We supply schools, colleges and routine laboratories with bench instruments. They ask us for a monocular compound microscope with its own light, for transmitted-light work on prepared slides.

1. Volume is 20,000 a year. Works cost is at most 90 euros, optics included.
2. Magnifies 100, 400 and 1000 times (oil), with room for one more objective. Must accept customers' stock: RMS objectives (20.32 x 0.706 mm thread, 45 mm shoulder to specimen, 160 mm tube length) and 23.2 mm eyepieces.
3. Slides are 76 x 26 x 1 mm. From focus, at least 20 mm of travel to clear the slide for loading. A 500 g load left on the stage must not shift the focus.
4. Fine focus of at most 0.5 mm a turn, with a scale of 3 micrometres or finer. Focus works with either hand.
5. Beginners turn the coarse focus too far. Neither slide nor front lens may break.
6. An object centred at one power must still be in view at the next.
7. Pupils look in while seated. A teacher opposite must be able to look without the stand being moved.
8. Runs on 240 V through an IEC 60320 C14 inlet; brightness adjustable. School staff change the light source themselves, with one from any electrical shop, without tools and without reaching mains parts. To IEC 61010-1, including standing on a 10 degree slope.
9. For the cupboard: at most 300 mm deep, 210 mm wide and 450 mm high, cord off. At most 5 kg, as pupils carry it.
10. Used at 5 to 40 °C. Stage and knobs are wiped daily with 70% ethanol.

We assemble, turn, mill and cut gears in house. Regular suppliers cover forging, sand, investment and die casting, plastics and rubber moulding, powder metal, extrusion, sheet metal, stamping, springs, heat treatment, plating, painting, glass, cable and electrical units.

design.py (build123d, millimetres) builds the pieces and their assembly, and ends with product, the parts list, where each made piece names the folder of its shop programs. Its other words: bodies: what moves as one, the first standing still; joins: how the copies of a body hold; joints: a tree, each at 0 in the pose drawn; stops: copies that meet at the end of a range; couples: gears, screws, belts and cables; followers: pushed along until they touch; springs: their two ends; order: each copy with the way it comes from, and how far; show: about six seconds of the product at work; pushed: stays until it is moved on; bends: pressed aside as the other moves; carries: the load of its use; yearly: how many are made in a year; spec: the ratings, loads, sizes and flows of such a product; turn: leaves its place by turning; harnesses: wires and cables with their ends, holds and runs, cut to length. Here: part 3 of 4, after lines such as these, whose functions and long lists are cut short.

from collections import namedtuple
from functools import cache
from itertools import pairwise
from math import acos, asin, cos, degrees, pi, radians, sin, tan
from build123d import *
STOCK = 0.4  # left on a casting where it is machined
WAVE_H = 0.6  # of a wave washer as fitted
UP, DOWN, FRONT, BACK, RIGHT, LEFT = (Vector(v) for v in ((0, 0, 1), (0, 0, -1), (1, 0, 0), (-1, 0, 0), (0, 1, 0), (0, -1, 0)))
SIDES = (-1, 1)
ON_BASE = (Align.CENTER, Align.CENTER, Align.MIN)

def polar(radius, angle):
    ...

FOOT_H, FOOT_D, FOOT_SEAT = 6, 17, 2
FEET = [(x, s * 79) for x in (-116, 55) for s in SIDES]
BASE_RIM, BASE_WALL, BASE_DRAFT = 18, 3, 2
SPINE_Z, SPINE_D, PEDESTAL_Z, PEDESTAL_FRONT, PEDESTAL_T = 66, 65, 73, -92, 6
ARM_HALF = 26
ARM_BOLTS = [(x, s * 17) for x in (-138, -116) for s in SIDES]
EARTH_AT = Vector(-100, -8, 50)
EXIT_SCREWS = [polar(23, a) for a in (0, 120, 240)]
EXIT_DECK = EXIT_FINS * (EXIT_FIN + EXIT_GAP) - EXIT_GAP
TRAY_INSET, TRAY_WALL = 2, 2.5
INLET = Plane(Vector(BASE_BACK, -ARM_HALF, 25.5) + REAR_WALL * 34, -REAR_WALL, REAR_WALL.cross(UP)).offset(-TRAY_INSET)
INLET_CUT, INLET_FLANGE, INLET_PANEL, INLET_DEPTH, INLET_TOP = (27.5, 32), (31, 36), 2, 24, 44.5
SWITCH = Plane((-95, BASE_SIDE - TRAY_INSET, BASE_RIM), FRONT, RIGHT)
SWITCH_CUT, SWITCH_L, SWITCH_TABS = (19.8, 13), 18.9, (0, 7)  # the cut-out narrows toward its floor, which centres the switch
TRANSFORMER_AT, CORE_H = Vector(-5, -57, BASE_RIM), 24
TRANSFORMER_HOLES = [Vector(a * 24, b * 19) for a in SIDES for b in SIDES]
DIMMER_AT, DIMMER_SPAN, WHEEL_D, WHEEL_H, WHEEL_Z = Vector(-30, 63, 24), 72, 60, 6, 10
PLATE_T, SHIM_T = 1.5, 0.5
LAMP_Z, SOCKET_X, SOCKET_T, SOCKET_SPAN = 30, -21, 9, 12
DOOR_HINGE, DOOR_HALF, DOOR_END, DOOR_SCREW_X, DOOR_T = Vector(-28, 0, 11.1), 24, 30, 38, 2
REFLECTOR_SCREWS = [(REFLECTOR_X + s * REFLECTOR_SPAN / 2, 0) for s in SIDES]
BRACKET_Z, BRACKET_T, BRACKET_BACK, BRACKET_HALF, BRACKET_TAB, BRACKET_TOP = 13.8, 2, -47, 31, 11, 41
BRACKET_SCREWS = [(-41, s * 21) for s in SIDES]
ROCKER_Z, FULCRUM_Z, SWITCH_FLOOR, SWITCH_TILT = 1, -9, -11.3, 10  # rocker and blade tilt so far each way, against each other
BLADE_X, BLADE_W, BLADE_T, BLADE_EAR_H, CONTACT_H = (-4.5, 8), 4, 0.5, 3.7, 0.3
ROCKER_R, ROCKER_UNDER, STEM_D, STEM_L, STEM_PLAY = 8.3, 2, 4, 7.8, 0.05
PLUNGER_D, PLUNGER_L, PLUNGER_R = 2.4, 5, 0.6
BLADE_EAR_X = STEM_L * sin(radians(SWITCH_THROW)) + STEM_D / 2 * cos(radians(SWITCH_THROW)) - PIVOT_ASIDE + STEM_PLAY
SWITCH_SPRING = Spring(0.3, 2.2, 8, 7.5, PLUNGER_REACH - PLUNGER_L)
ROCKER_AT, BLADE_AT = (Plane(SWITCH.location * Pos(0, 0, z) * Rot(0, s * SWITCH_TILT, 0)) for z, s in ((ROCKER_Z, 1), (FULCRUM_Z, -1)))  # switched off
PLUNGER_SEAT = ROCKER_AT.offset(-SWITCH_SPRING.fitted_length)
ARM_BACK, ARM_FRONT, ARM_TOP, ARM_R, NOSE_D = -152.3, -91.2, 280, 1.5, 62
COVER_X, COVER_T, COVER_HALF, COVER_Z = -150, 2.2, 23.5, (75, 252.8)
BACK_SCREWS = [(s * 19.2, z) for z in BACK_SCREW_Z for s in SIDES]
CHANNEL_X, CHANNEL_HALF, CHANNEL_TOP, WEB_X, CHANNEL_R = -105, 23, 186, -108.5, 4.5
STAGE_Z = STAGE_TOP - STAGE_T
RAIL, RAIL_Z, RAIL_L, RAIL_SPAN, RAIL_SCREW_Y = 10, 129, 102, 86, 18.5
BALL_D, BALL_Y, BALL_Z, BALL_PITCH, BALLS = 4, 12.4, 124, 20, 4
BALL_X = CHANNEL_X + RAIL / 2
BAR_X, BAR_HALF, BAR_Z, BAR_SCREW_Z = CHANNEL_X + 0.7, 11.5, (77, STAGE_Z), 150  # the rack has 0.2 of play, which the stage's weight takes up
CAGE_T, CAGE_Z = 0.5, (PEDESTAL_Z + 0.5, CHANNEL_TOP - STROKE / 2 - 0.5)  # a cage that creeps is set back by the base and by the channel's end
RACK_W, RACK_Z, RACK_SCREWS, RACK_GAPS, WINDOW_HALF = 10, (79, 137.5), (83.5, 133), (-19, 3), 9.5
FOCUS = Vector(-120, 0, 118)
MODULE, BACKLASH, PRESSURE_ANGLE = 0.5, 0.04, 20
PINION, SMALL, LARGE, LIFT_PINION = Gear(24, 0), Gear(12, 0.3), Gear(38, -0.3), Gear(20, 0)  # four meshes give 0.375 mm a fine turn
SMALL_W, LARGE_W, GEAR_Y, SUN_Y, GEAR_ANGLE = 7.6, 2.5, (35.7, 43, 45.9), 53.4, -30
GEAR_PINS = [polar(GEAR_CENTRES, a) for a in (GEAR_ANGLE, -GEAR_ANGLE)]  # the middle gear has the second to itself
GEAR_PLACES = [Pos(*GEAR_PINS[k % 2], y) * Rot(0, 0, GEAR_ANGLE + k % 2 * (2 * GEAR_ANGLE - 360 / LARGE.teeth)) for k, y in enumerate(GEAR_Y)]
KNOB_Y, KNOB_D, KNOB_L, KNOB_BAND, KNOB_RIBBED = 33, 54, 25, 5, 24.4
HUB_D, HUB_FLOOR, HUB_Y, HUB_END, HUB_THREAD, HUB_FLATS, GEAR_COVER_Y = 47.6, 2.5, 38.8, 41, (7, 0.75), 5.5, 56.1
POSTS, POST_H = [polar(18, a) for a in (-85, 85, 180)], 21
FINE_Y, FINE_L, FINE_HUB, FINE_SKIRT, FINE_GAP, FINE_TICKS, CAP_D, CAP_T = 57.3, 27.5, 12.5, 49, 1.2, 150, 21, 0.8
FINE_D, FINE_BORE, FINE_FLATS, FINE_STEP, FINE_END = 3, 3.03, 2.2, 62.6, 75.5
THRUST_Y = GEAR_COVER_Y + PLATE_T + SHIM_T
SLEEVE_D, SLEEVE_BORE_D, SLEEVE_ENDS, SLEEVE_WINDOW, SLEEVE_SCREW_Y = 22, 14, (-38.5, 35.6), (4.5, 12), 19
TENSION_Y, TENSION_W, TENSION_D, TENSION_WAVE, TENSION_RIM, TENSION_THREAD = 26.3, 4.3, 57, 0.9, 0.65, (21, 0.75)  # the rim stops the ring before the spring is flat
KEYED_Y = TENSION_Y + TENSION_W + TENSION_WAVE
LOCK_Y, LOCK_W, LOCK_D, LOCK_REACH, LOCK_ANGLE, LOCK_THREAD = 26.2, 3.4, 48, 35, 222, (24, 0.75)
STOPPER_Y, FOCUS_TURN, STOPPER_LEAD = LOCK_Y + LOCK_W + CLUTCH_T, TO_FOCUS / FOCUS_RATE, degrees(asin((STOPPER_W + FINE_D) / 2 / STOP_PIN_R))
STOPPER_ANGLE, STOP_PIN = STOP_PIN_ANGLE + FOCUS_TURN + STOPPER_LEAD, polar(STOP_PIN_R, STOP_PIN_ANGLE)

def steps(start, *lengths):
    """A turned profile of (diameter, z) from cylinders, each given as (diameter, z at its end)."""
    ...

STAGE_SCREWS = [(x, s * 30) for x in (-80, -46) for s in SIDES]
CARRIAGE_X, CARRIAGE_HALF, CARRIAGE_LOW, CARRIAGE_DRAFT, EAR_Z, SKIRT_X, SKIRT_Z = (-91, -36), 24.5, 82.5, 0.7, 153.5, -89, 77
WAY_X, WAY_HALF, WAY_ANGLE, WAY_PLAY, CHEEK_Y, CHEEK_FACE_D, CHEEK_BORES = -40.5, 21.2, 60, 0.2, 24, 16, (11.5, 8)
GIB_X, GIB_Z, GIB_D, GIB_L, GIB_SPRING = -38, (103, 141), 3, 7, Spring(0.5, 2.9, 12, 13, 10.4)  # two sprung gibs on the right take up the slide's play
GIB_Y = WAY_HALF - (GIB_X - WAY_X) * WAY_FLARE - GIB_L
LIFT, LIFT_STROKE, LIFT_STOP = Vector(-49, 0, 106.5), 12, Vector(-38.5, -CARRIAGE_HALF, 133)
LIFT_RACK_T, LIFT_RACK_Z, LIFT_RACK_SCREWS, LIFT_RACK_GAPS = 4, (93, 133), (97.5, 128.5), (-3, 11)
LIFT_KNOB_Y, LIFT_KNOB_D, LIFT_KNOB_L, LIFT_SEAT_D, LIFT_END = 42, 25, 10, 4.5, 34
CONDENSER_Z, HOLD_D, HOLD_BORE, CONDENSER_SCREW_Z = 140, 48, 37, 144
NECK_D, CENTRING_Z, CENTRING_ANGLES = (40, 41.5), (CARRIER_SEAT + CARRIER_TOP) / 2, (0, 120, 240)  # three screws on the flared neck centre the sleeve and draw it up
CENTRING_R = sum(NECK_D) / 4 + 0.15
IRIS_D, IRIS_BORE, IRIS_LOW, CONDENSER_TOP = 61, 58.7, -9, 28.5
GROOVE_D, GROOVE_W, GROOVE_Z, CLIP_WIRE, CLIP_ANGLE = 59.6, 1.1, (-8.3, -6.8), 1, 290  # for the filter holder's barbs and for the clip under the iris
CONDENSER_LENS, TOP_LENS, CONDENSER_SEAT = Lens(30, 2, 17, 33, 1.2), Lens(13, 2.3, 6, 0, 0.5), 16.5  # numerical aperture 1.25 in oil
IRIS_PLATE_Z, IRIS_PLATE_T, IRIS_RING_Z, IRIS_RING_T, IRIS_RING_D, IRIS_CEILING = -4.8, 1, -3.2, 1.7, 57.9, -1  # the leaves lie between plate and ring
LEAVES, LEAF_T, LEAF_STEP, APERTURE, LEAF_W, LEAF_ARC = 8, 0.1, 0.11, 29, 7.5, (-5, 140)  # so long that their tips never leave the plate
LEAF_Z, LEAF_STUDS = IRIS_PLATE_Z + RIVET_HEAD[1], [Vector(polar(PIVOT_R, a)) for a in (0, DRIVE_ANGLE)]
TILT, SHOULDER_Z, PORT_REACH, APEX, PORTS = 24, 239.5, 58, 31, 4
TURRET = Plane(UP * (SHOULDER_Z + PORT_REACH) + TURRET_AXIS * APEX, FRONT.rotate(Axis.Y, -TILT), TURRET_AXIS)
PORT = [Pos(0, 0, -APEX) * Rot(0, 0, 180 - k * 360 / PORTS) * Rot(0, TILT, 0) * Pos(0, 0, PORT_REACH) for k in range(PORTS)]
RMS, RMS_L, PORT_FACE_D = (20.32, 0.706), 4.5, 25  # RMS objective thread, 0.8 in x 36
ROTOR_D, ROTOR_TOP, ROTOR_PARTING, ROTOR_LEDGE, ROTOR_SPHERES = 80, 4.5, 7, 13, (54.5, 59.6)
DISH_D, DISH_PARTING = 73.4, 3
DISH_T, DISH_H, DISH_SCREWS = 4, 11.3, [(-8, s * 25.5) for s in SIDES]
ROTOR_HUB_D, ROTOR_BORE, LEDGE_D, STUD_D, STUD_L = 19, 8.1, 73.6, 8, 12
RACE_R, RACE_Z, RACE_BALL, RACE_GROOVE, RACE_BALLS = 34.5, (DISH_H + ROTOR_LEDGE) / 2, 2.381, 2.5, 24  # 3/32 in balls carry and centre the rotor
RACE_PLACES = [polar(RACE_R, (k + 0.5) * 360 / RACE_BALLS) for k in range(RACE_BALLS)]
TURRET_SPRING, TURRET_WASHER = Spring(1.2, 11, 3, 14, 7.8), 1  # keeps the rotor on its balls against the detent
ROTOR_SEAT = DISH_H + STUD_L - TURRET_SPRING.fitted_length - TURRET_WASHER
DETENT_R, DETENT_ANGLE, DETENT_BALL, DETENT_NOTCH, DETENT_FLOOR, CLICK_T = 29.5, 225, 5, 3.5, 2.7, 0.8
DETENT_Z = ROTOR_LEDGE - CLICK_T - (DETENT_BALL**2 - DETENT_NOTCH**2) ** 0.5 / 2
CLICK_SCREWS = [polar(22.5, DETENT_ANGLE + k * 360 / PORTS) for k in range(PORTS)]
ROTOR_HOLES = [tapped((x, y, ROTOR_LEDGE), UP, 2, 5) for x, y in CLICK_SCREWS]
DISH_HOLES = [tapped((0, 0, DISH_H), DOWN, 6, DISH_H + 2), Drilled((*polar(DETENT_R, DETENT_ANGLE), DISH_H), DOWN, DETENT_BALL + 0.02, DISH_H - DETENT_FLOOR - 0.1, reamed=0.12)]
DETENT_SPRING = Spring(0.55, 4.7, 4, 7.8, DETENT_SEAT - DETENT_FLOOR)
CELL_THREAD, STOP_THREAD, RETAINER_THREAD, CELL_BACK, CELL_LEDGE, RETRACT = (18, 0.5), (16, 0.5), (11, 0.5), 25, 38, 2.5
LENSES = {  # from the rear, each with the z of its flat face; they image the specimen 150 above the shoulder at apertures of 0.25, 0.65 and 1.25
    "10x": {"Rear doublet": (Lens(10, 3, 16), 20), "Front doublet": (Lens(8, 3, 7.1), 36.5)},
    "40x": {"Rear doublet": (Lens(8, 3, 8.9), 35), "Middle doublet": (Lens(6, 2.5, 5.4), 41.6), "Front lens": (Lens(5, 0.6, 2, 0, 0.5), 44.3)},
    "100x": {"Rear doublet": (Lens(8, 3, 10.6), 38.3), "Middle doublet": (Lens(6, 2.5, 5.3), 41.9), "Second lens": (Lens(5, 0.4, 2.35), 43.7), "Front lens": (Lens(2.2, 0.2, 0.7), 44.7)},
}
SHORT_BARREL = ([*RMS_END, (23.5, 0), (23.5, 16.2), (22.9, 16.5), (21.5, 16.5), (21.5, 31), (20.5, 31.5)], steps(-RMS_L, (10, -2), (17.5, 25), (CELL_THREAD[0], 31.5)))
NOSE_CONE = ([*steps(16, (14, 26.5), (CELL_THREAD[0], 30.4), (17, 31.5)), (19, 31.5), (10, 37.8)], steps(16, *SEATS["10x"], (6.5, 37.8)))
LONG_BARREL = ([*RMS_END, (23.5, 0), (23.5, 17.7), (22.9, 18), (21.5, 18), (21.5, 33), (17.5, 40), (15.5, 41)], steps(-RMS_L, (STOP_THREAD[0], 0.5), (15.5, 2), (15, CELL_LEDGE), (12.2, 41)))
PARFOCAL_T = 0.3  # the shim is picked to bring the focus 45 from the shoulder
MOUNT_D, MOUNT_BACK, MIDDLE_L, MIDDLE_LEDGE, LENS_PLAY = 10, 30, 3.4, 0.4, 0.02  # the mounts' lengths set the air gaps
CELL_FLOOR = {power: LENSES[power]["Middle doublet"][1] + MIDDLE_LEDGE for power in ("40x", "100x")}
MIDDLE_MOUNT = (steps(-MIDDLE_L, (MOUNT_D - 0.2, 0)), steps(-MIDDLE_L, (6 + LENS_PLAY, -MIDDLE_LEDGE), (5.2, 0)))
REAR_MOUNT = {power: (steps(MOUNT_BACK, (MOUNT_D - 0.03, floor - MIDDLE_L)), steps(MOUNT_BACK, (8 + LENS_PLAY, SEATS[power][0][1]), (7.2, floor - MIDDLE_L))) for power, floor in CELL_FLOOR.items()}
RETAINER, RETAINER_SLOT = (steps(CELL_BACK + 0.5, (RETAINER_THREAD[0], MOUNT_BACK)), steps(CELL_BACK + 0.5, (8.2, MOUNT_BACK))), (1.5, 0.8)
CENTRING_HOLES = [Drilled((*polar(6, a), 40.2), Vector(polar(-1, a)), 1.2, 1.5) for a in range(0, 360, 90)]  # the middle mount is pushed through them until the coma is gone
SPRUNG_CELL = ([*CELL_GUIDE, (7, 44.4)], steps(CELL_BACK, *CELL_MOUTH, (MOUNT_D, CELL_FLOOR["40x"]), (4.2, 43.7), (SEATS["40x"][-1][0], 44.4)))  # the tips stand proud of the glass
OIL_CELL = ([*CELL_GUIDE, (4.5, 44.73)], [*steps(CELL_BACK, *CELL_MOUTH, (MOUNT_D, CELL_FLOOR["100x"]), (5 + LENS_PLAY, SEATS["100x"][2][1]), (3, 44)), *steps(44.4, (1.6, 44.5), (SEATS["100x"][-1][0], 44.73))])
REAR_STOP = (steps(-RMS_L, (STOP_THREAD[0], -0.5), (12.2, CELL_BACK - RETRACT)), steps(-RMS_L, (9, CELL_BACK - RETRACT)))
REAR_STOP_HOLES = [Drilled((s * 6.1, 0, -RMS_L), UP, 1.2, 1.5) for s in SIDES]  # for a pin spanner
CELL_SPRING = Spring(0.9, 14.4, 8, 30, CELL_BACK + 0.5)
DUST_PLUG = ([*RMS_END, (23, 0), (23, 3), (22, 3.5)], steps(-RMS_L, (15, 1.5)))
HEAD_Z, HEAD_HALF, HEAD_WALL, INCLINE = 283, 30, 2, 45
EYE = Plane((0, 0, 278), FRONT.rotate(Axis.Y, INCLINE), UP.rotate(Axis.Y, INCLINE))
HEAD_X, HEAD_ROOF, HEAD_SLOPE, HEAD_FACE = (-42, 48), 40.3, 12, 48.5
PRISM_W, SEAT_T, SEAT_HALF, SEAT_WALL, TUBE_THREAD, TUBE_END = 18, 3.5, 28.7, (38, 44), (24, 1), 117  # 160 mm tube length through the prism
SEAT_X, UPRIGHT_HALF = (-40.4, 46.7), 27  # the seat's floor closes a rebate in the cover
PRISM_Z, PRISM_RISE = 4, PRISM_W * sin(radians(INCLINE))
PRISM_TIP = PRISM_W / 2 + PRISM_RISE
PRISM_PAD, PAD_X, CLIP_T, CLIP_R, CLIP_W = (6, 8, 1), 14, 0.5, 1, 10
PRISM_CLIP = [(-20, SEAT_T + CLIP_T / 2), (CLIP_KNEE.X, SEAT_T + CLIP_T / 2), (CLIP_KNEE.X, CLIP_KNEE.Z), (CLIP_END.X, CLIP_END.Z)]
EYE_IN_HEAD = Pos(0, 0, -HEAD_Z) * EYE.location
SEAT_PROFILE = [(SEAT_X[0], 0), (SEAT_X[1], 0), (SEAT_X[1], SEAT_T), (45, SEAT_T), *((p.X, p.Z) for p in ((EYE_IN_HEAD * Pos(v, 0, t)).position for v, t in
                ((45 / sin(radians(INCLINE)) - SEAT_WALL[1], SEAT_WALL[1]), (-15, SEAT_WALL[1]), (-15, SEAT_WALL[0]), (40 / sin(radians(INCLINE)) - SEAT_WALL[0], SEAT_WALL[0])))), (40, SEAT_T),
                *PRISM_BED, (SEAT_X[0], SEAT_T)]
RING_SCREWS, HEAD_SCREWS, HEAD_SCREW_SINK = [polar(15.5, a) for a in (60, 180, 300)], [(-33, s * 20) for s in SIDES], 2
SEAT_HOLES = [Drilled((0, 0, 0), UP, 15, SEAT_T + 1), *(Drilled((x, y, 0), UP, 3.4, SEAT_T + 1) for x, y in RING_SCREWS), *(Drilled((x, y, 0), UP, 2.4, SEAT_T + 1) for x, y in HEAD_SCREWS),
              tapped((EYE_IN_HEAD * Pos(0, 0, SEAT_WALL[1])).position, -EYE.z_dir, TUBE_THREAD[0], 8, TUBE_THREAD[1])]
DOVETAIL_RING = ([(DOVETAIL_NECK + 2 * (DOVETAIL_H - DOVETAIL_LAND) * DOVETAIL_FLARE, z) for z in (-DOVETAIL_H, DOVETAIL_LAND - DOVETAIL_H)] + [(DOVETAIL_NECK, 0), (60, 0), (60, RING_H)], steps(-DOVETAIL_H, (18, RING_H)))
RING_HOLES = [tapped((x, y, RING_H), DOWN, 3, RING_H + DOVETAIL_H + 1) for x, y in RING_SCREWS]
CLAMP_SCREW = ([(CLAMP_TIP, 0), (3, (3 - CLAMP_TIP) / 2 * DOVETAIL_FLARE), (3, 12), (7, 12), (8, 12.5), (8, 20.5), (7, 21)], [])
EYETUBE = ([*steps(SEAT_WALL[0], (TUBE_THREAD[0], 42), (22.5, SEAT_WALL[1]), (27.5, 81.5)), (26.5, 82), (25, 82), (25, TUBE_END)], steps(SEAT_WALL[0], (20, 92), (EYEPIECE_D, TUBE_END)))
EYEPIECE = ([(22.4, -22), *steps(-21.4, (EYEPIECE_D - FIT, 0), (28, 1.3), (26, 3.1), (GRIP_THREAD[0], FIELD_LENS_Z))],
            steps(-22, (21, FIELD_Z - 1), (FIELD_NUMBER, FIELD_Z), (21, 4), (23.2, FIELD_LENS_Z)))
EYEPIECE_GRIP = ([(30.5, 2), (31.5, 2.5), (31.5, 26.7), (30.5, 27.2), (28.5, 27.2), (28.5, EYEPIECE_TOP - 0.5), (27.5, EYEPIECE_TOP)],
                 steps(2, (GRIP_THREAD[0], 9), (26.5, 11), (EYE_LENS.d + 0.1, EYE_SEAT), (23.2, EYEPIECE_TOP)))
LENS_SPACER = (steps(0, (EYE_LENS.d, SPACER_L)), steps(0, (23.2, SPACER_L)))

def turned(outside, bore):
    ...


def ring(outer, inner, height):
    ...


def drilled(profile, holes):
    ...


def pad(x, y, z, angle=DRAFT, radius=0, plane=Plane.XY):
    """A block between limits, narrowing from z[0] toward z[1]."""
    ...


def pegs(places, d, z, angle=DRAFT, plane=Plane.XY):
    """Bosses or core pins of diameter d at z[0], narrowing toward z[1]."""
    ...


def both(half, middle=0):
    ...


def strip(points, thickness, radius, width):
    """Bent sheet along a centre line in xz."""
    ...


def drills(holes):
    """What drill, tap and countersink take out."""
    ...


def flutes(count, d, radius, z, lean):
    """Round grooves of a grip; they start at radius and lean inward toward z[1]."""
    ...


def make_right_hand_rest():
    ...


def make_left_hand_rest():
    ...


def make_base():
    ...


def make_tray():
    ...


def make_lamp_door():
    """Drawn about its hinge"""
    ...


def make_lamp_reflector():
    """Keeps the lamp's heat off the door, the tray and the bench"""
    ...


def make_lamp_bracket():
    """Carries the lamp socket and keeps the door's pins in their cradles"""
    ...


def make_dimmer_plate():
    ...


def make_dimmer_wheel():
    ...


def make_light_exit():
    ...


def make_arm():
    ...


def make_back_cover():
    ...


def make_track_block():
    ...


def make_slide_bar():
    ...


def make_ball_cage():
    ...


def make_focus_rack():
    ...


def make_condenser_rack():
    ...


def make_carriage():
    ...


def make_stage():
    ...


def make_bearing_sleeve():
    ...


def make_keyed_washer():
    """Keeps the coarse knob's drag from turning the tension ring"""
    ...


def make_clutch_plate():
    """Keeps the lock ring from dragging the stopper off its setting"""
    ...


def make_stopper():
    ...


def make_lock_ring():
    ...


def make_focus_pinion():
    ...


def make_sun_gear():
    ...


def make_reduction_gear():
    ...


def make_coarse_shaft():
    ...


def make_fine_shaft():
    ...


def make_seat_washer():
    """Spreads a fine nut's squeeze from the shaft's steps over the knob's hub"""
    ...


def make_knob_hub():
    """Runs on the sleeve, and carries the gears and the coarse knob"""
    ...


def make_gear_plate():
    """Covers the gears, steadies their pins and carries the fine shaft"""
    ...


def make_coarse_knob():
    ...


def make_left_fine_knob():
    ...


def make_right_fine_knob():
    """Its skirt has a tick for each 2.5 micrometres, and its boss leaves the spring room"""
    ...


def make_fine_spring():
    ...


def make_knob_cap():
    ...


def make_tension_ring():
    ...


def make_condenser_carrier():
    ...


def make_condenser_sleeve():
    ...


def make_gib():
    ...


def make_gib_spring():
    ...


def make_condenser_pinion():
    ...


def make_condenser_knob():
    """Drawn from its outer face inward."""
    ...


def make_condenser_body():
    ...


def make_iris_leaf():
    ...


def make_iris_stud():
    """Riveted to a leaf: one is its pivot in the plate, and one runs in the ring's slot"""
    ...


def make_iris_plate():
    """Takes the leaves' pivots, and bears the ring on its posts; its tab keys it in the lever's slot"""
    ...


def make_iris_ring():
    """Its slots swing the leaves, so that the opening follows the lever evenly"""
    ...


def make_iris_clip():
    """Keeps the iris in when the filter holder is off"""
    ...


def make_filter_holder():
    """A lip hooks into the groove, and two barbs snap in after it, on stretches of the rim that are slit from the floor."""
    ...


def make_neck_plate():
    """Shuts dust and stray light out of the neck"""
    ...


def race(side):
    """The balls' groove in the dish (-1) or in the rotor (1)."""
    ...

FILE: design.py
@cache
def dish_casting():
    top = DISH_H + STOCK
    with BuildPart() as dish:
        add(turned([(61, -STOCK), (DISH_D, DISH_PARTING), (DISH_D - 0.4, top), (64.4, top), (63.4, DISH_T + 2), (59.4, DISH_T), (ROTOR_HUB_D + 0.6, DISH_T), (ROTOR_HUB_D, top)], [(3.6, -STOCK), (4.5, top)]))
        add(pegs([polar(DETENT_R, DETENT_ANGLE)], 9, (DISH_T, top), 2))
        add(pegs([(-15.3, 0)], 16, (ROTOR_LEDGE, -1), 2.5) + pegs(DISH_SCREWS, 3.8, (DISH_T, -1), 3), mode=Mode.SUBTRACT)
    return dish.part


def make_nosepiece_dish():
    with BuildPart() as dish:
        add(dish_casting())
        add(pad(both(DISH_D), both(DISH_D), (0, DISH_H), 0), mode=Mode.INTERSECT)
        add([race(-1), *drills(DISH_HOLES)], mode=Mode.SUBTRACT)
    return dish.part


@cache
def rotor_casting():
    inner, outer = ROTOR_SPHERES
    on = lambda sphere, r: (r, (sphere**2 - r**2) ** 0.5 - APEX)
    ledge, hub = ROTOR_LEDGE - STOCK, DISH_H + 0.5
    with BuildPart() as rotor:
        with BuildSketch(Plane.XZ):
            with BuildLine():
                Polyline(on(inner, 30.5), (31, ledge), (LEDGE_D / 2, ledge), (37.1, ROTOR_TOP), (38.5, ROTOR_TOP), (38.6, ROTOR_PARTING), (ROTOR_D / 2, ROTOR_PARTING), on(outer, 39.9))
                ThreePointArc(on(outer, 39.9), on(outer, 25), on(outer, 7.4))
                Polyline(on(outer, 7.4), (7.2, ROTOR_SEAT), (3.4, ROTOR_SEAT), (3.7, hub), (ROTOR_HUB_D / 2, hub), on(inner, 10.3))
                ThreePointArc(on(inner, 10.3), on(inner, 25), on(inner, 30.5))
            make_face()
        revolve(axis=Axis.Z)
        add(flutes(20, 11, ROTOR_D / 2 + 4.25, (ROTOR_PARTING - 0.5, 17), 2.5), mode=Mode.SUBTRACT)
        add(pegs(CLICK_SCREWS, 6, (21, ledge)))
    return rotor.part


def make_nosepiece_rotor():
    with BuildPart() as rotor:
        add(rotor_casting())
        add([ring(LEDGE_D, 30, ROTOR_LEDGE), race(1), *pegs([(0, 0)], ROTOR_BORE, (0, ROTOR_SEAT), 0), *drills(ROTOR_HOLES)], mode=Mode.SUBTRACT)
        add([port * turned(steps(-6, (RMS[0], 0), (PORT_FACE_D, 3)), []) for port in PORT], mode=Mode.SUBTRACT)
    return rotor.part


def make_race_cage():
    with BuildPart() as cage:
        add(ring(2 * RACE_R + 4, 2 * RACE_R - 4, CAGE_T))
        with Locations(RACE_PLACES):
            Hole(RACE_GROOVE / 2)
    return cage.part


def make_click_ring():
    """The detent's hard track; it is turned to centre the objectives before its screws are tightened"""
    with BuildPart() as track:
        with BuildSketch():
            Circle(DETENT_R + 2.5)
            Circle(DETENT_R - 3, mode=Mode.SUBTRACT)
            with PolarLocations(DETENT_R - 5, PORTS, DETENT_ANGLE):
                RectangleRounded(10, 9, 2)
            with PolarLocations(DETENT_R + 1, PORTS, DETENT_ANGLE):
                RectangleRounded(6.4, DETENT_NOTCH, 0.8, mode=Mode.SUBTRACT)
            with Locations(CLICK_SCREWS):
                Circle(1.2, mode=Mode.SUBTRACT)
        extrude(amount=CLICK_T)
    return track.part


def coil(spring):
    return ring(spring.outer, spring.outer - 2 * spring.wire, spring.fitted_length)


def make_detent_spring():
    return coil(DETENT_SPRING)


def make_turret_spring():
    return coil(TURRET_SPRING)


def make_cell_spring():
    return coil(CELL_SPRING)


def make_short_barrel():
    return turned(*SHORT_BARREL)


def make_nose_cone():
    return turned(*NOSE_CONE)


def make_long_barrel():
    return turned(*LONG_BARREL)


def make_lens_cell():
    return drilled(SPRUNG_CELL, CENTRING_HOLES)


def make_immersion_cell():
    return drilled(OIL_CELL, CENTRING_HOLES)


def make_middle_mount():
    return turned(*MIDDLE_MOUNT)


def make_rear_mount_40x():
    return turned(*REAR_MOUNT["40x"])


def make_rear_mount_100x():
    return turned(*REAR_MOUNT["100x"])


def make_mount_retainer():
    with BuildPart() as retainer:
        add(turned(*RETAINER))
        with BuildSketch(retainer.faces().sort_by(Axis.Z)[0]):
            Rectangle(2 * MOUNT_D, RETAINER_SLOT[0])
        extrude(amount=-RETAINER_SLOT[1], mode=Mode.SUBTRACT)
    return retainer.part


def make_parfocal_shim():
    return ring(14.8, 12.1, PARFOCAL_T)


def make_rear_stop():
    return drilled(REAR_STOP, REAR_STOP_HOLES)


def make_dust_plug():
    return turned(*DUST_PLUG)


# Head
def head_form(inset):
    with BuildPart() as form:
        add(pad((HEAD_X[0] + inset, HEAD_X[1] - inset), both(HEAD_HALF - inset), (0, 50)))
        split(bisect_by=Plane((HEAD_X[0], 0, 0), z_dir=BACK.rotate(Axis.Y, 3.5)).offset(-inset), keep=Keep.BOTTOM)
        split(bisect_by=Plane(UP * HEAD_ROOF, z_dir=UP.rotate(Axis.Y, -HEAD_SLOPE)).offset(-inset), keep=Keep.BOTTOM)
        for s in SIDES:
            split(bisect_by=Plane((0, s * (HEAD_HALF - 4.5), HEAD_ROOF), z_dir=UP.rotate(Axis.Y, -HEAD_SLOPE) + RIGHT * s).offset(-inset), keep=Keep.BOTTOM)
        split(bisect_by=Plane(EYE_IN_HEAD).offset(HEAD_FACE - inset), keep=Keep.BOTTOM)
        fillet(form.edges().filter_by(lambda e: e.center().Z > 1), 0.6 if inset else 1.5)
    return form.part


def make_head_cover():
    with BuildPart() as cover:
        add(head_form(0))
        add(head_form(HEAD_WALL) - pegs(HEAD_SCREWS, 5.2, (HEAD_ROOF, SEAT_T), 0.55), mode=Mode.SUBTRACT)
        add(pad((SEAT_X[0] - 0.2, SEAT_X[1] + 0.2), both(SEAT_HALF + 0.2), (0, SEAT_T)), mode=Mode.SUBTRACT)
        add(pegs(HEAD_SCREWS, 1.8, (SEAT_T, SEAT_T + 9), 0.6) + pegs([(0, 0)], 28, both(3, HEAD_FACE), 0, Plane(EYE_IN_HEAD)), mode=Mode.SUBTRACT)
    return cover.part


def make_prism_seat():
    with BuildPart() as seat:
        with BuildSketch(Plane.XZ):
            Polygon(*SEAT_PROFILE, align=None)
        extrude(amount=SEAT_HALF, both=True)
        add([pad(HEAD_X, (s * UPRIGHT_HALF, s * HEAD_HALF), (SEAT_T, HEAD_ROOF), 0) for s in SIDES], mode=Mode.SUBTRACT)
        add(drills(SEAT_HOLES) + pegs(HEAD_SCREWS, 5, (0, HEAD_SCREW_SINK), 0), mode=Mode.SUBTRACT)
    return seat.part


def make_prism_clip():
    """Presses the prism onto its lands and under the lip"""
    with BuildPart() as clip:
        add(strip(PRISM_CLIP, CLIP_T, CLIP_R, CLIP_W))
        with Locations(RING_SCREWS[1]):
            Hole(1.7)
    return clip.part


def make_dovetail_ring():
    return drilled(DOVETAIL_RING, RING_HOLES)


def make_head_clamp_screw():
    return turned(*CLAMP_SCREW)


def make_eyetube():
    return turned(*EYETUBE)


def make_eyepiece_barrel():
    return turned(*EYEPIECE)


def make_lens_spacer():
    return turned(*LENS_SPACER)


def make_eyepiece_grip():
    return turned(*EYEPIECE_GRIP)


# Bought parts
def cap_screw(d, length):
    with BuildPart() as screw:
        add(turned(steps(-length, (d, 0), ({2: 3.8, 3: 5.5, 6: 10}[d], d)), []))
        with BuildSketch(Plane.XY.offset(d)):
            RegularPolygon({2: 1.5, 3: 2.5, 6: 5}[d] / 2, 6, major_radius=False)
        extrude(amount=-0.55 * d, mode=Mode.SUBTRACT)
    return screw.part


def pan_screw(d, length, pointed=False):
    head, high = {2: (4, 1.6), 2.2: (4.2, 1.8), 2.5: (5, 2.1), 2.9: (5.5, 2.4), 3: (5.6, 2.4), 4: (8, 3.1)}[d]
    tip = [(0.2 * d, -length), (d, 0.8 * d - length)] if pointed else [(d, -length)]
    with BuildPart() as screw:
        add(turned([*tip, (d, 0), (head, 0), (head, high / 2), (0.6 * head, high)], []))
        with BuildSketch(Plane.XY.offset(high)):
            for angle in (0, 90):
                Rectangle(head / 2, d / 5, rotation=angle)
        extrude(amount=-high / 2, mode=Mode.SUBTRACT)
    return screw.part


def socket_screw(profile, key):
    with BuildPart() as screw:
        add(turned(profile, []))
        with BuildSketch(Plane.XY.offset(profile[-1][1])):
            RegularPolygon(key / 2, 6, major_radius=False)
        extrude(amount=-0.7 * key, mode=Mode.SUBTRACT)
    return screw.part


def countersunk_screw(length):
    return socket_screw([(3, -length), (3, -1.86), (6.72, 0)], 2)


def set_screw():
    return socket_screw([(2.3, -6), (3, -5.65), (3, 0)], 1.5)


def dowel(length):
    return turned([(2.4, 0), (3, 0.3), (3, length - 0.3), (2.4, length)], [])


def nut(d, flats, height, collar=0):
    with BuildPart() as hexagon:
        with BuildSketch():
            RegularPolygon(flats / 2, 6, major_radius=False)
        extrude(amount=height)
        Cylinder(0.47 * flats, height + collar, align=ON_BASE)
        Hole(d / 2)
    return hexagon.part


def wave_washer(outer, inner, thickness, height):
    rise = (height - thickness) / 2
    rims = [Edge.make_spline([(*polar(d / 2, a), rise + rise * cos(radians(3 * a))) for a in range(0, 360, 10)], periodic=True) for d in (inner, outer)]
    with BuildPart() as washer:
        extrude(Face.make_surface_from_curves(*rims), amount=thickness, dir=UP)
    return washer.part


def lens(d, rim, below, above, land):
    r = d / 2 - land
    with BuildPart() as glass:
        with BuildSketch(Plane.XZ):
            Rectangle(d / 2, rim, align=Align.MIN)
            for z, radius, s in ((0, below, -1), (rim, above, 1)):
                if radius:
                    pole = (0, z + s * (radius - max(radius**2 - r**2, 0) ** 0.5))
                    with BuildLine():
                        TangentArc(pole, (r, z), tangent=(1, 0))
                        Polyline((r, z), (0, z), pole)
                    make_face()
        revolve(axis=Axis.Z)
    return glass.part


def seated(power, name):
    sizes, z = LENSES[power][name]
    return Pos(0, 0, z - sizes.rim) * lens(*sizes)


def make_prism():
    """Light enters the long face, is mirrored at the top and at the long face, and leaves at 45 degrees."""
    half, bevel = PRISM_W / 2, 0.6
    with BuildPart() as prism:
        with BuildSketch(Plane.XZ):
            Polygon((-half, 0), (PRISM_TIP - bevel, 0), (PRISM_TIP - bevel, bevel), (half, PRISM_RISE), (-half, PRISM_W - PRISM_RISE), align=None)
        extrude(amount=half, both=True)
    return prism.part


FOOT_WASHER = (steps(FOOT_H - FOOT_SEAT, (12, FOOT_H - FOOT_SEAT / 2), (8, FOOT_H)), steps(FOOT_H - FOOT_SEAT, (4.3, FOOT_H)))  # the screw clamps through its collar


def make_foot():
    return turned([(FOOT_D - 2, 0), (FOOT_D, 1), (FOOT_D, FOOT_H)], steps(0, (9, FOOT_H - FOOT_SEAT)) + FOOT_WASHER[0])


INLET_PINS = {"L": (-7, 3), "N": (7, 3), "E": (0, 7)}  # IEC 60320 C14
EARTH_AHEAD = 3  # the earth pin makes first and breaks last

def make_inlet():
    side, behind = INLET_CUT[0] / 2, -INLET_PANEL - 0.1
    with BuildPart() as inlet:
        add(pad(both(INLET_FLANGE[0] / 2), both(INLET_FLANGE[1] / 2), (0, 3), 0, 2))
        add(pad(both(side - 0.2), both(INLET_CUT[1] / 2 - 0.2), (0, -INLET_DEPTH), 0, 2.3))
        with BuildSketch(Plane.XY.offset(3)), Locations((0, 5)):
            Polygon((-12.3, -8.3), (12.3, -8.3), (12.3, 3.3), (7.3, 8.3), (-7.3, 8.3), (-12.3, 3.3), align=None)
        extrude(amount=-16.5, mode=Mode.SUBTRACT)
        for pole, (x, y) in INLET_PINS.items():
            add([pad(both(1, x), both(2, y), (-14, EARTH_AHEAD * (pole == "E") - 1.5), 0), pad(both(0.4, x), both(3.15, y), (-INLET_DEPTH, -INLET_DEPTH - 8), 0)])
        with BuildSketch(Plane.XZ):  # snaps
            Polygon((side - 0.5, behind), (side - 0.5, behind - 7), (side + 1, behind), align=None)
            mirror(about=Plane.YZ)
        extrude(amount=4, both=True)
        with BuildSketch(Plane.XY.offset(3)), Locations((0, -10.2)):  # fuse drawer
            Rectangle(24, 8)
            Rectangle(23, 7, mode=Mode.SUBTRACT)
        extrude(amount=-1.5, mode=Mode.SUBTRACT)
    return inlet.part


def make_switch_housing():
    end, ledge = SWITCH_L / 2, ROCKER_Z - ROCKER_R * sin(asin(ROCKER_UNDER / ROCKER_R) + radians(SWITCH_TILT))
    contact = [Vector(x, 0, -CONTACT_H).rotate(Axis.Y, SWITCH_TILT) for x in both(1, SWITCH_TABS[1])]
    with BuildPart() as housing:
        add([pad(both(10.5), both(7.5), (0, 2), 0, 1), pad(both(end), both(SWITCH_CUT[1] / 2 - 0.1), (0, -12.5), 0)])
        with BuildSketch(Plane.XZ):  # snaps
            Polygon((end, -TRAY_WALL - 0.1), (end, -8), (end + 0.8, -TRAY_WALL - 0.1), align=None)
            mirror(about=Plane.YZ)
        extrude(amount=3, both=True)
        add([pad(both(8.5), both(5.65), (2, SWITCH_FLOOR), 0), *pegs([(0, ROCKER_Z)], 1.3, both(6.1), 0, Plane.XZ)], mode=Mode.SUBTRACT)
        add([pad(both(0.4, x), both(2.4), (-12.5, -20), 0) for x in SWITCH_TABS])  # brass, moulded in
        with BuildSketch(Plane.XZ):  # inside, the tabs end as a knife edge and as the fixed contact
            Polygon((-0.4, SWITCH_FLOOR), (0.4, SWITCH_FLOOR), (0.4, FULCRUM_Z - 0.4), (0, FULCRUM_Z), (-0.4, FULCRUM_Z - 0.4), align=None)
            Polygon(*((p.X, SWITCH_FLOOR) for p in contact), *((p.X, FULCRUM_Z + p.Z) for p in contact[::-1]), align=None)
        extrude(amount=2.4, both=True)
        add([pad(both(0.4), both(0.4, s * BLADE_W / 2), (SWITCH_FLOOR, FULCRUM_Z + 1), 0) for s in SIDES])  # horns beside the knife edge
        add(pad(both(0.6, BLADE_X[0]), both(2.4), (SWITCH_FLOOR, FULCRUM_Z + BLADE_X[0] * sin(radians(SWITCH_TILT))), 0))  # the open blade's rest
        add([pad((a * 7, a * 8.5), (b * 3.5, b * 5.65), (SWITCH_FLOOR, ledge), 0) for a in SIDES for b in SIDES])  # the rocker's stops
    return housing.part


def make_switch_rocker():
    with BuildPart() as rocker:
        with BuildSketch(Plane.XZ):
            Circle(ROCKER_R)
            Polygon((0, 1.3), (-ROCKER_R, 2.8), (-ROCKER_R, -ROCKER_UNDER), (ROCKER_R, -ROCKER_UNDER), (ROCKER_R, 2.8), align=None, mode=Mode.INTERSECT)
        extrude(amount=5.5, both=True)
        Cylinder(0.6, 12.1, rotation=(90, 0, 0))
        add(pegs([(0, 0)], STEM_D, (0, -STEM_L), 0))  # the stem guides spring and plunger
        add(pegs([(0, 0)], PLUNGER_D + 0.1, (0, -STEM_L), 0), mode=Mode.SUBTRACT)
    return rocker.part


def make_switch_plunger():
    with BuildPart() as plunger:
        add(turned([(2 * PLUNGER_R, PLUNGER_R - PLUNGER_L), *steps(1.5 - PLUNGER_L, (PLUNGER_D, 0))], []))
        with Locations(UP * (PLUNGER_R - PLUNGER_L)):
            Sphere(PLUNGER_R)
    return plunger.part


def make_switch_blade():
    """Its notches straddle the horns; if the contact sticks, the rocker's stem forces it over by an ear"""
    with BuildPart() as blade:
        add(pad(BLADE_X, both(BLADE_W / 2), (0, BLADE_T), 0))
        add([pad((s * BLADE_EAR_X, s * (BLADE_EAR_X + BLADE_T)), both(BLADE_W / 2), (0, BLADE_EAR_H), 0) for s in SIDES])
        add([pad(both(0.55), both(0.5, s * BLADE_W / 2), (0, BLADE_T), 0) for s in SIDES], mode=Mode.SUBTRACT)
        add(pegs([(SWITCH_TABS[1], 0)], 1.6, (0, -CONTACT_H), 0))
    return blade.part


PRIMARY, SECONDARY = Vector(-19, -9, CORE_H + 4), Vector(-24, 9, CORE_H + 4)  # insulated leads on the mains side, solder tags on the other


def make_transformer():
    with BuildPart() as transformer:
        Box(57, 48, CORE_H, align=ON_BASE)
        add(pad(both(19), both(17), (-8.5, CORE_H + 8.5), 0, 4))
        add([pad((SECONDARY.X, -19), both(1, SECONDARY.Y + s * 3), both(0.4, SECONDARY.Z), 0) for s in SIDES])
        add(pegs(TRANSFORMER_HOLES, 3.4, (0, CORE_H), 0), mode=Mode.SUBTRACT)
    return transformer.part


DIMMER_TAGS = Vector(0, -26, 10)


def make_dimmer_body():
    with BuildPart() as body:
        add(turned(steps(-6, (9, 0), (40, 21)), steps(-6, (6.1, 5))))
        add([*pegs([(12, 0)], 3, (0, -PLATE_T), 0), *(pad(both(1.5, s * 4), (DIMMER_TAGS.Y, -18), both(0.4, DIMMER_TAGS.Z), 0) for s in SIDES)])
    return body.part


def make_dimmer_shaft():
    with BuildPart() as shaft:
        add(turned(steps(-15, (6, 5)), []))
        add(pad((1.5, 4), both(4), (-15, -7.5), 0), mode=Mode.SUBTRACT)
    return shaft.part


def make_lamp_socket():
    with BuildPart() as socket:
        Cylinder(8.5, SOCKET_T, align=ON_BASE)
        add(pegs([(s * 2, 0) for s in SIDES], 0.7, (1.5, SOCKET_T), 0), mode=Mode.SUBTRACT)  # G4
        with Locations([(0, s * SOCKET_SPAN / 2, SOCKET_T) for s in SIDES]):
            CounterBoreHole(1.1, 2.2, 3)
    return socket.part


def make_halogen_lamp():
    with BuildPart() as lamp:
        add(turned([(6, 0), (6, 4), (9, 7), (9, 17), (6, 20), (1.5, 22)], []))
        add(pegs([(s * 2, 0) for s in SIDES], 0.7, (0, -7), 0))
    return lamp.part


def facing(at, way):
    return Plane(at, z_dir=way).location


def on_focus(side, y):
    """A place on the focus axis, with z outward."""
    return Plane(FOCUS + RIGHT * side * y, FRONT, RIGHT * side).location


def on_lift(y):
    return Plane(LIFT + RIGHT * y, FRONT, RIGHT).location


if __name__ == "__main__":
    turret, eye, head, condenser = TURRET.location, EYE.location * Pos(0, 0, TUBE_END), Pos(0, 0, HEAD_Z), Pos(0, 0, CONDENSER_Z)
    ports, socket, dimmer = [turret * port for port in PORT], Plane((SOCKET_X, 0, LAMP_Z), UP, FRONT).location, Pos(DIMMER_AT + UP * PLATE_T)
    detent = turret * Pos(polar(DETENT_R, DETENT_ANGLE))
    leaves = [condenser * Pos(0, 0, LEAF_Z + k * LEAF_STEP) * Rot(0, 0, k * 360 / LEAVES) for k in range(LEAVES)]
    insert = turned(steps(-4, (4, 0)), steps(-4, (3, 0)))
    coarse_knob, reduction_gear, leaf = make_coarse_knob(), make_reduction_gear(), make_iris_leaf()
    assembly = Compound(children=[
        Location() * make_base(),  # Base-1
        Location() * make_left_hand_rest(),  # Left hand rest-1
        Location() * make_right_hand_rest(),  # Right hand rest-1
        Pos(0, 0, SPINE_Z) * make_light_exit(),  # Light exit-1
        Pos(0, 0, SPINE_Z + EXIT_DECK) * lens(42, 2.8, 26, 0, 1.8),  # Collector lens-1
        *[facing((x, y, SPINE_Z - BASE_WALL), DOWN) * pan_screw(2.2, 9.5, True) for x, y in EXIT_SCREWS],  # Exit screw
        facing(EARTH_AT, DOWN) * ring(8, 4.3, 0.5),  # Earth lock washer-1
        facing(EARTH_AT + DOWN * 0.5, DOWN) * pan_screw(4, 8),  # Earth screw-1
        Location() * make_tray(),  # Tray-1
        *[Pos(x, y) * make_foot() for x, y in FEET],  # Foot
        *[Pos(x, y) * turned(*FOOT_WASHER) for x, y in FEET],  # Foot washer
        *[facing((x, y, FOOT_H - FOOT_SEAT), DOWN) * pan_screw(4, 25) for x, y in FEET],  # Foot screw
        INLET.location * make_inlet(),  # Mains inlet-1
        SWITCH.location * make_switch_housing(),  # Switch housing-1
        ROCKER_AT.location * make_switch_rocker(),  # Switch rocker-1
        PLUNGER_SEAT.location * coil(SWITCH_SPRING),  # Switch spring-1
        PLUNGER_SEAT.location * make_switch_plunger(),  # Switch plunger-1
        BLADE_AT.location * make_switch_blade(),  # Switch blade-1
        *[Pos(TRANSFORMER_AT + p) * insert for p in TRANSFORMER_HOLES],  # Insert
        facing((DOOR_SCREW_X, 0, FOOT_H), DOWN) * insert,  # Insert-5
        Pos(TRANSFORMER_AT) * make_transformer(),  # Transformer-1
        *[Pos(TRANSFORMER_AT + p + UP * CORE_H) * pan_screw(3, 30) for p in TRANSFORMER_HOLES],  # Transformer screw
        Pos(DIMMER_AT) * make_dimmer_plate(),  # Dimmer plate-1
        dimmer * make_dimmer_body(),  # Dimmer body-1
        dimmer * make_dimmer_shaft(),  # Dimmer shaft-1
        facing(DIMMER_AT, DOWN) * nut(9, 11, 2),  # Dimmer nut-1
        Pos(DIMMER_AT.X, DIMMER_AT.Y, WHEEL_Z) * make_dimmer_wheel(),  # Dimmer wheel-1
        *[dimmer * Pos(s * DIMMER_SPAN / 2, 0) * pan_screw(2.9, 9.5, True) for s in SIDES],  # Dimmer screw
        Pos(DOOR_HINGE) * make_lamp_door(),  # Lamp door-1
        Pos(DOOR_HINGE) * make_lamp_reflector(),  # Lamp reflector-1
        *[Pos(DOOR_HINGE) * Pos(x, y, SHIM_T) * pan_screw(2.2, 6.5, True) for x, y in REFLECTOR_SCREWS],  # Reflector screw
        facing((DOOR_SCREW_X, 0, FOOT_H - DOOR_T), DOWN) * turned(steps(-6, (3, 0), (12, 2.5)), []),  # Door screw-1
        Location() * make_lamp_bracket(),  # Lamp bracket-1
        *[Pos(x, y, BRACKET_Z + BRACKET_T) * pan_screw(2.9, 9.5, True) for x, y in BRACKET_SCREWS],  # Bracket screw
        socket * make_lamp_socket(),  # Lamp socket-1
        *[socket * Pos(0, s * SOCKET_SPAN / 2, SOCKET_T - 3) * pan_screw(2, 8) for s in SIDES],  # Socket screw
        socket * Pos(0, 0, SOCKET_T) * make_halogen_lamp(),  # Halogen lamp-1
        Location() * make_arm(),  # Arm-1
        *[facing((x, y, PEDESTAL_Z - PEDESTAL_T), DOWN) * cap_screw(6, 16) for x, y in ARM_BOLTS],  # Arm bolt
        Plane((COVER_X, 0, COVER_Z[0]), LEFT, BACK).location * make_back_cover(),  # Back cover-1
        *[facing((COVER_X - COVER_T, y, z), BACK) * countersunk_screw(8) for y, z in BACK_SCREWS],  # Back screw
        *[Pos(BALL_X, s * (CHANNEL_HALF - RAIL / 2), RAIL_Z) * Rot(90 - 90 * s, 0, 0) * make_track_block() for s in SIDES],  # Track block
        *[facing((WEB_X, a * RAIL_SCREW_Y, RAIL_Z + b * RAIL_SPAN / 2), BACK) * cap_screw(3, 10) for a in SIDES for b in SIDES],  # Track screw
        *[facing((BALL_X, ARM_HALF, RAIL_Z + s * RAIL_SPAN / 2), RIGHT) * socket_screw(steps(-3, (2.5, 0)), 1.3) for s in SIDES],  # Preload screw
        *[Plane((BALL_X, s * BALL_Y - CAGE_T / 2, BALL_Z), UP, RIGHT).location * make_ball_cage() for s in SIDES],  # Ball cage
        *[Pos(BALL_X, s * BALL_Y, BALL_Z + (k - (BALLS - 1) / 2) * BALL_PITCH) * Sphere(BALL_D / 2) for s in SIDES for k in range(BALLS)],  # Guide ball
        Location() * make_carriage(),  # Carriage-1
        Pos(BALL_X, 0) * make_slide_bar(),  # Slide bar-1
        facing((BAR_X, 0, BAR_SCREW_Z), BACK) * countersunk_screw(16),  # Slide bar screw-1
        Pos(BAR_X - RACK_W + MODULE, 0, FOCUS.Z) * make_focus_rack(),  # Focus rack-1
        *[facing((BAR_X - RACK_W, 0, z), BACK) * countersunk_screw(25) for z in RACK_SCREWS],  # Focus rack screw
        Pos(0, 0, STAGE_Z) * make_stage(),  # Stage-1
        *[facing((x, y, EAR_Z + (CARRIAGE_X[1] - x - 2) * tan(radians(CARRIAGE_DRAFT))), DOWN) * socket_screw([*steps(-10, (4, 0), (7.6, 0.4)), (3.8, 2.2)], 2.5) for x, y in STAGE_SCREWS],  # Stage screw
        on_focus(-1, 0) * make_bearing_sleeve(),  # Bearing sleeve-1
        on_focus(-1, LOCK_Y) * Rot(0, 0, LOCK_ANGLE) * make_lock_ring(),  # Lock ring-1
        on_focus(-1, LOCK_Y + LOCK_W) * make_clutch_plate(),  # Clutch plate-1
        on_focus(-1, STOPPER_Y) * Rot(0, 0, STOPPER_ANGLE) * make_stopper(),  # Stopper-1
        *[facing(FOCUS + (-SLEEVE_D / 2 - 6, s * SLEEVE_SCREW_Y, 0), BACK) * set_screw() for s in SIDES],  # Sleeve screw
        on_focus(1, TENSION_Y) * make_tension_ring(),  # Tension ring-1
        on_focus(1, TENSION_Y + TENSION_W) * wave_washer(28, 20.3, 0.3, TENSION_WAVE),  # Tension spring-1
        on_focus(1, KEYED_Y) * make_keyed_washer(),  # Keyed washer-1
        on_focus(1, KNOB_Y - 1) * ring(32, 20.2, 1),  # Friction washer-1
        on_focus(-1, 0) * Rot(0, 0, GEAR_ANGLE) * make_focus_pinion(),  # Focus pinion-1
        on_focus(-1, 0) * make_coarse_shaft(),  # Coarse shaft-1
        *[on_focus(s, KNOB_Y) * make_knob_hub() for s in SIDES],  # Knob hub
        *[on_focus(s, HUB_END) * nut(HUB_THREAD[0], 10, 2) for s in SIDES],  # Hub nut
        on_focus(-1, STOPPER_Y - 0.3) * Pos(STOP_PIN) * dowel(6),  # Stop pin-1
        *[on_focus(-1, KNOB_Y + 0.1) * Pos(p) * dowel(24) for p in GEAR_PINS],  # Gear pin
        *[on_focus(-1, 0) * place * reduction_gear for place in GEAR_PLACES],  # Reduction gear
        on_focus(-1, 0) * make_fine_shaft(),  # Fine shaft-1
        on_focus(-1, SUN_Y) * Rot(0, 0, GEAR_ANGLE + 180 / SMALL.teeth) * make_sun_gear(),  # Sun gear-1
        *[on_focus(s, KNOB_Y) * coarse_knob for s in SIDES],  # Coarse knob
        *[on_focus(s, GEAR_COVER_Y) * make_gear_plate() for s in SIDES],  # Gear plate
        *[on_focus(s, GEAR_COVER_Y + PLATE_T) * Pos(p) * pan_screw(2.5, 8) for s in SIDES for p in POSTS],  # Plate screw
        *[on_focus(s, THRUST_Y - SHIM_T) * ring(7, 3.2, SHIM_T) for s in SIDES],  # Thrust washer
        on_focus(1, THRUST_Y) * make_fine_spring(),  # Fine spring-1
        *[on_focus(s, FINE_STEP) * make_seat_washer() for s in SIDES],  # Seat washer
        on_focus(-1, FINE_Y) * make_left_fine_knob(),  # Left fine knob-1
        on_focus(1, FINE_Y) * make_right_fine_knob(),  # Right fine knob-1
        *[on_focus(s, FINE_Y + FINE_HUB) * ring(7, 3.2, SHIM_T) for s in SIDES],  # Fine washer
        *[on_focus(s, FINE_Y + FINE_HUB + SHIM_T) * nut(3, 5.5, 2.4, 1.6) for s in SIDES],  # Fine nut
        *[on_focus(s, FINE_Y + FINE_L - CAP_T) * make_knob_cap() for s in SIDES],  # Knob cap
        Location() * make_condenser_carrier(),  # Condenser carrier-1
        *[Plane((GIB_X, GIB_Y, z), FRONT, RIGHT).location * make_gib() for z in GIB_Z],  # Gib
        *[facing((GIB_X, GIB_Y, z), LEFT) * make_gib_spring() for z in GIB_Z],  # Gib spring
        Location() * make_condenser_sleeve(),  # Condenser sleeve-1
        *[facing((*polar(CENTRING_R + 6, a), CENTRING_Z), Vector(polar(1, a))) * set_screw() for a in CENTRING_ANGLES],  # Centring screw
        Pos(LIFT + FRONT * MODULE * LIFT_PINION.teeth / 2) * make_condenser_rack(),  # Condenser rack-1
        *[facing((WAY_X - LIFT_RACK_T, 0, z), BACK) * countersunk_screw(10) for z in LIFT_RACK_SCREWS],  # Condenser rack screw
        facing(LIFT_STOP, LEFT) * cap_screw(2, 6),  # Stop screw-1
        on_lift(0) * make_condenser_pinion(),  # Condenser pinion-1
        on_lift(-LIFT_KNOB_Y) * make_condenser_knob(),  # Condenser knob-1
        on_lift(CHEEK_Y) * wave_washer(14, 8.2, 0.15, WAVE_H),  # Wave washer-1
        on_lift(CHEEK_Y + WAVE_H) * ring(12, 6.4, 1.6),  # Pinion washer-1
        on_lift(CHEEK_Y + 2.2) * nut(6, 10, 5.2, 1.8),  # Pinion nut-1
        facing((0, -HOLD_BORE / 2 - 6, CONDENSER_SCREW_Z), LEFT) * pan_screw(2.5, 6),  # Condenser screw-1
        condenser * make_condenser_body(),  # Condenser body-1
        condenser * Pos(0, 0, CONDENSER_SEAT - CONDENSER_LENS.rim) * lens(*CONDENSER_LENS),  # Condenser lens-1
        condenser * Pos(0, 0, CONDENSER_TOP - TOP_LENS.rim) * lens(*TOP_LENS),  # Condenser top lens-1
        condenser * Pos(0, 0, IRIS_RING_Z + IRIS_RING_T) * wave_washer(57.7, 52, 0.15, IRIS_CEILING - IRIS_RING_Z - IRIS_RING_T),  # Iris spring-1
        condenser * Pos(0, 0, IRIS_RING_Z) * make_iris_ring(),  # Iris ring-1
        *[place * leaf for place in leaves],  # Iris leaf
        *[place * stud * make_iris_stud() for place in leaves for stud in (Pos(LEAF_STUDS[0]), facing(LEAF_STUDS[1] + UP * LEAF_T, DOWN))],  # Iris stud
        condenser * Pos(0, 0, IRIS_PLATE_Z) * make_iris_plate(),  # Iris plate-1
        condenser * Pos(0, 0, GROOVE_Z[1] + CLIP_WIRE / 2) * Rot(0, 0, 270 - CLIP_ANGLE / 2) * make_iris_clip(),  # Iris clip-1
        condenser * Pos(0, 0, IRIS_LOW) * make_filter_holder(),  # Filter holder-1
        turret * Pos(0, 0, -SHIM_T) * make_neck_plate(),  # Neck plate-1
        turret * make_nosepiece_dish(),  # Nosepiece dish-1
        *[turret * Pos(x, y, DISH_T) * pan_screw(3, 10) for x, y in DISH_SCREWS],  # Dish screw
        detent * Pos(0, 0, DETENT_FLOOR) * make_detent_spring(),  # Detent spring-1
        detent * Pos(0, 0, DETENT_Z) * Sphere(DETENT_BALL / 2),  # Detent ball-1
        turret * Pos(0, 0, RACE_Z - CAGE_T / 2) * make_race_cage(),  # Race cage-1
        *[turret * Pos(x, y, RACE_Z) * Sphere(RACE_BALL / 2) for x, y in RACE_PLACES],  # Race ball
        turret * make_nosepiece_rotor(),  # Nosepiece rotor-1
        turret * Pos(0, 0, ROTOR_LEDGE - CLICK_T) * make_click_ring(),  # Click ring-1
        *[turret * facing((x, y, ROTOR_LEDGE - CLICK_T), DOWN) * pan_screw(2, 5) for x, y in CLICK_SCREWS],  # Click screw
        turret * Pos(0, 0, ROTOR_SEAT) * ring(13, 8.2, TURRET_WASHER),  # Turret washer-1
        turret * Pos(0, 0, ROTOR_SEAT + TURRET_WASHER) * make_turret_spring(),  # Turret spring-1
        turret * Pos(0, 0, DISH_H) * socket_screw(steps(-11, (6, 0), (STUD_D - 0.03, STUD_L), (13, STUD_L + 5.5)), 4),  # Centre stud-1
        ports[0] * make_short_barrel(),  # Short barrel-1
        ports[0] * make_nose_cone(),  # Nose cone-1
        ports[0] * seated("10x", "Rear doublet"),  # Rear doublet 10x-1
        ports[0] * seated("10x", "Front doublet"),  # Front doublet 10x-1
        *[port * make_long_barrel() for port in ports[1:3]],  # Long barrel
        *[port * Pos(0, 0, -0.5) * make_cell_spring() for port in ports[1:3]],  # Cell spring
        *[port * make_rear_stop() for port in ports[1:3]],  # Rear stop
        *[port * Pos(0, 0, CELL_LEDGE - PARFOCAL_T) * make_parfocal_shim() for port in ports[1:3]],  # Parfocal shim
        *[port * make_mount_retainer() for port in ports[1:3]],  # Mount retainer
        *[port * Pos(0, 0, floor) * make_middle_mount() for port, floor in zip(ports[1:3], CELL_FLOOR.values())],  # Middle mount
        ports[1] * make_rear_mount_40x(),  # Rear mount 40x-1
        ports[2] * make_rear_mount_100x(),  # Rear mount 100x-1
        ports[1] * make_lens_cell(),  # Lens cell-1
        ports[1] * seated("40x", "Rear doublet"),  # Rear doublet 40x-1
        ports[1] * seated("40x", "Middle doublet"),  # Middle doublet 40x-1
        ports[1] * seated("40x", "Front lens"),  # Front lens 40x-1
        ports[2] * make_immersion_cell(),  # Immersion cell-1
        ports[2] * seated("100x", "Rear doublet"),  # Rear doublet 100x-1
        ports[2] * seated("100x", "Middle doublet"),  # Middle doublet 100x-1
        ports[2] * seated("100x", "Second lens"),  # Second lens 100x-1
        ports[2] * seated("100x", "Front lens"),  # Front lens 100x-1
        ports[3] * make_dust_plug(),  # Dust plug-1
        Pos(0, 0, ARM_TOP) * make_dovetail_ring(),  # Dovetail ring-1
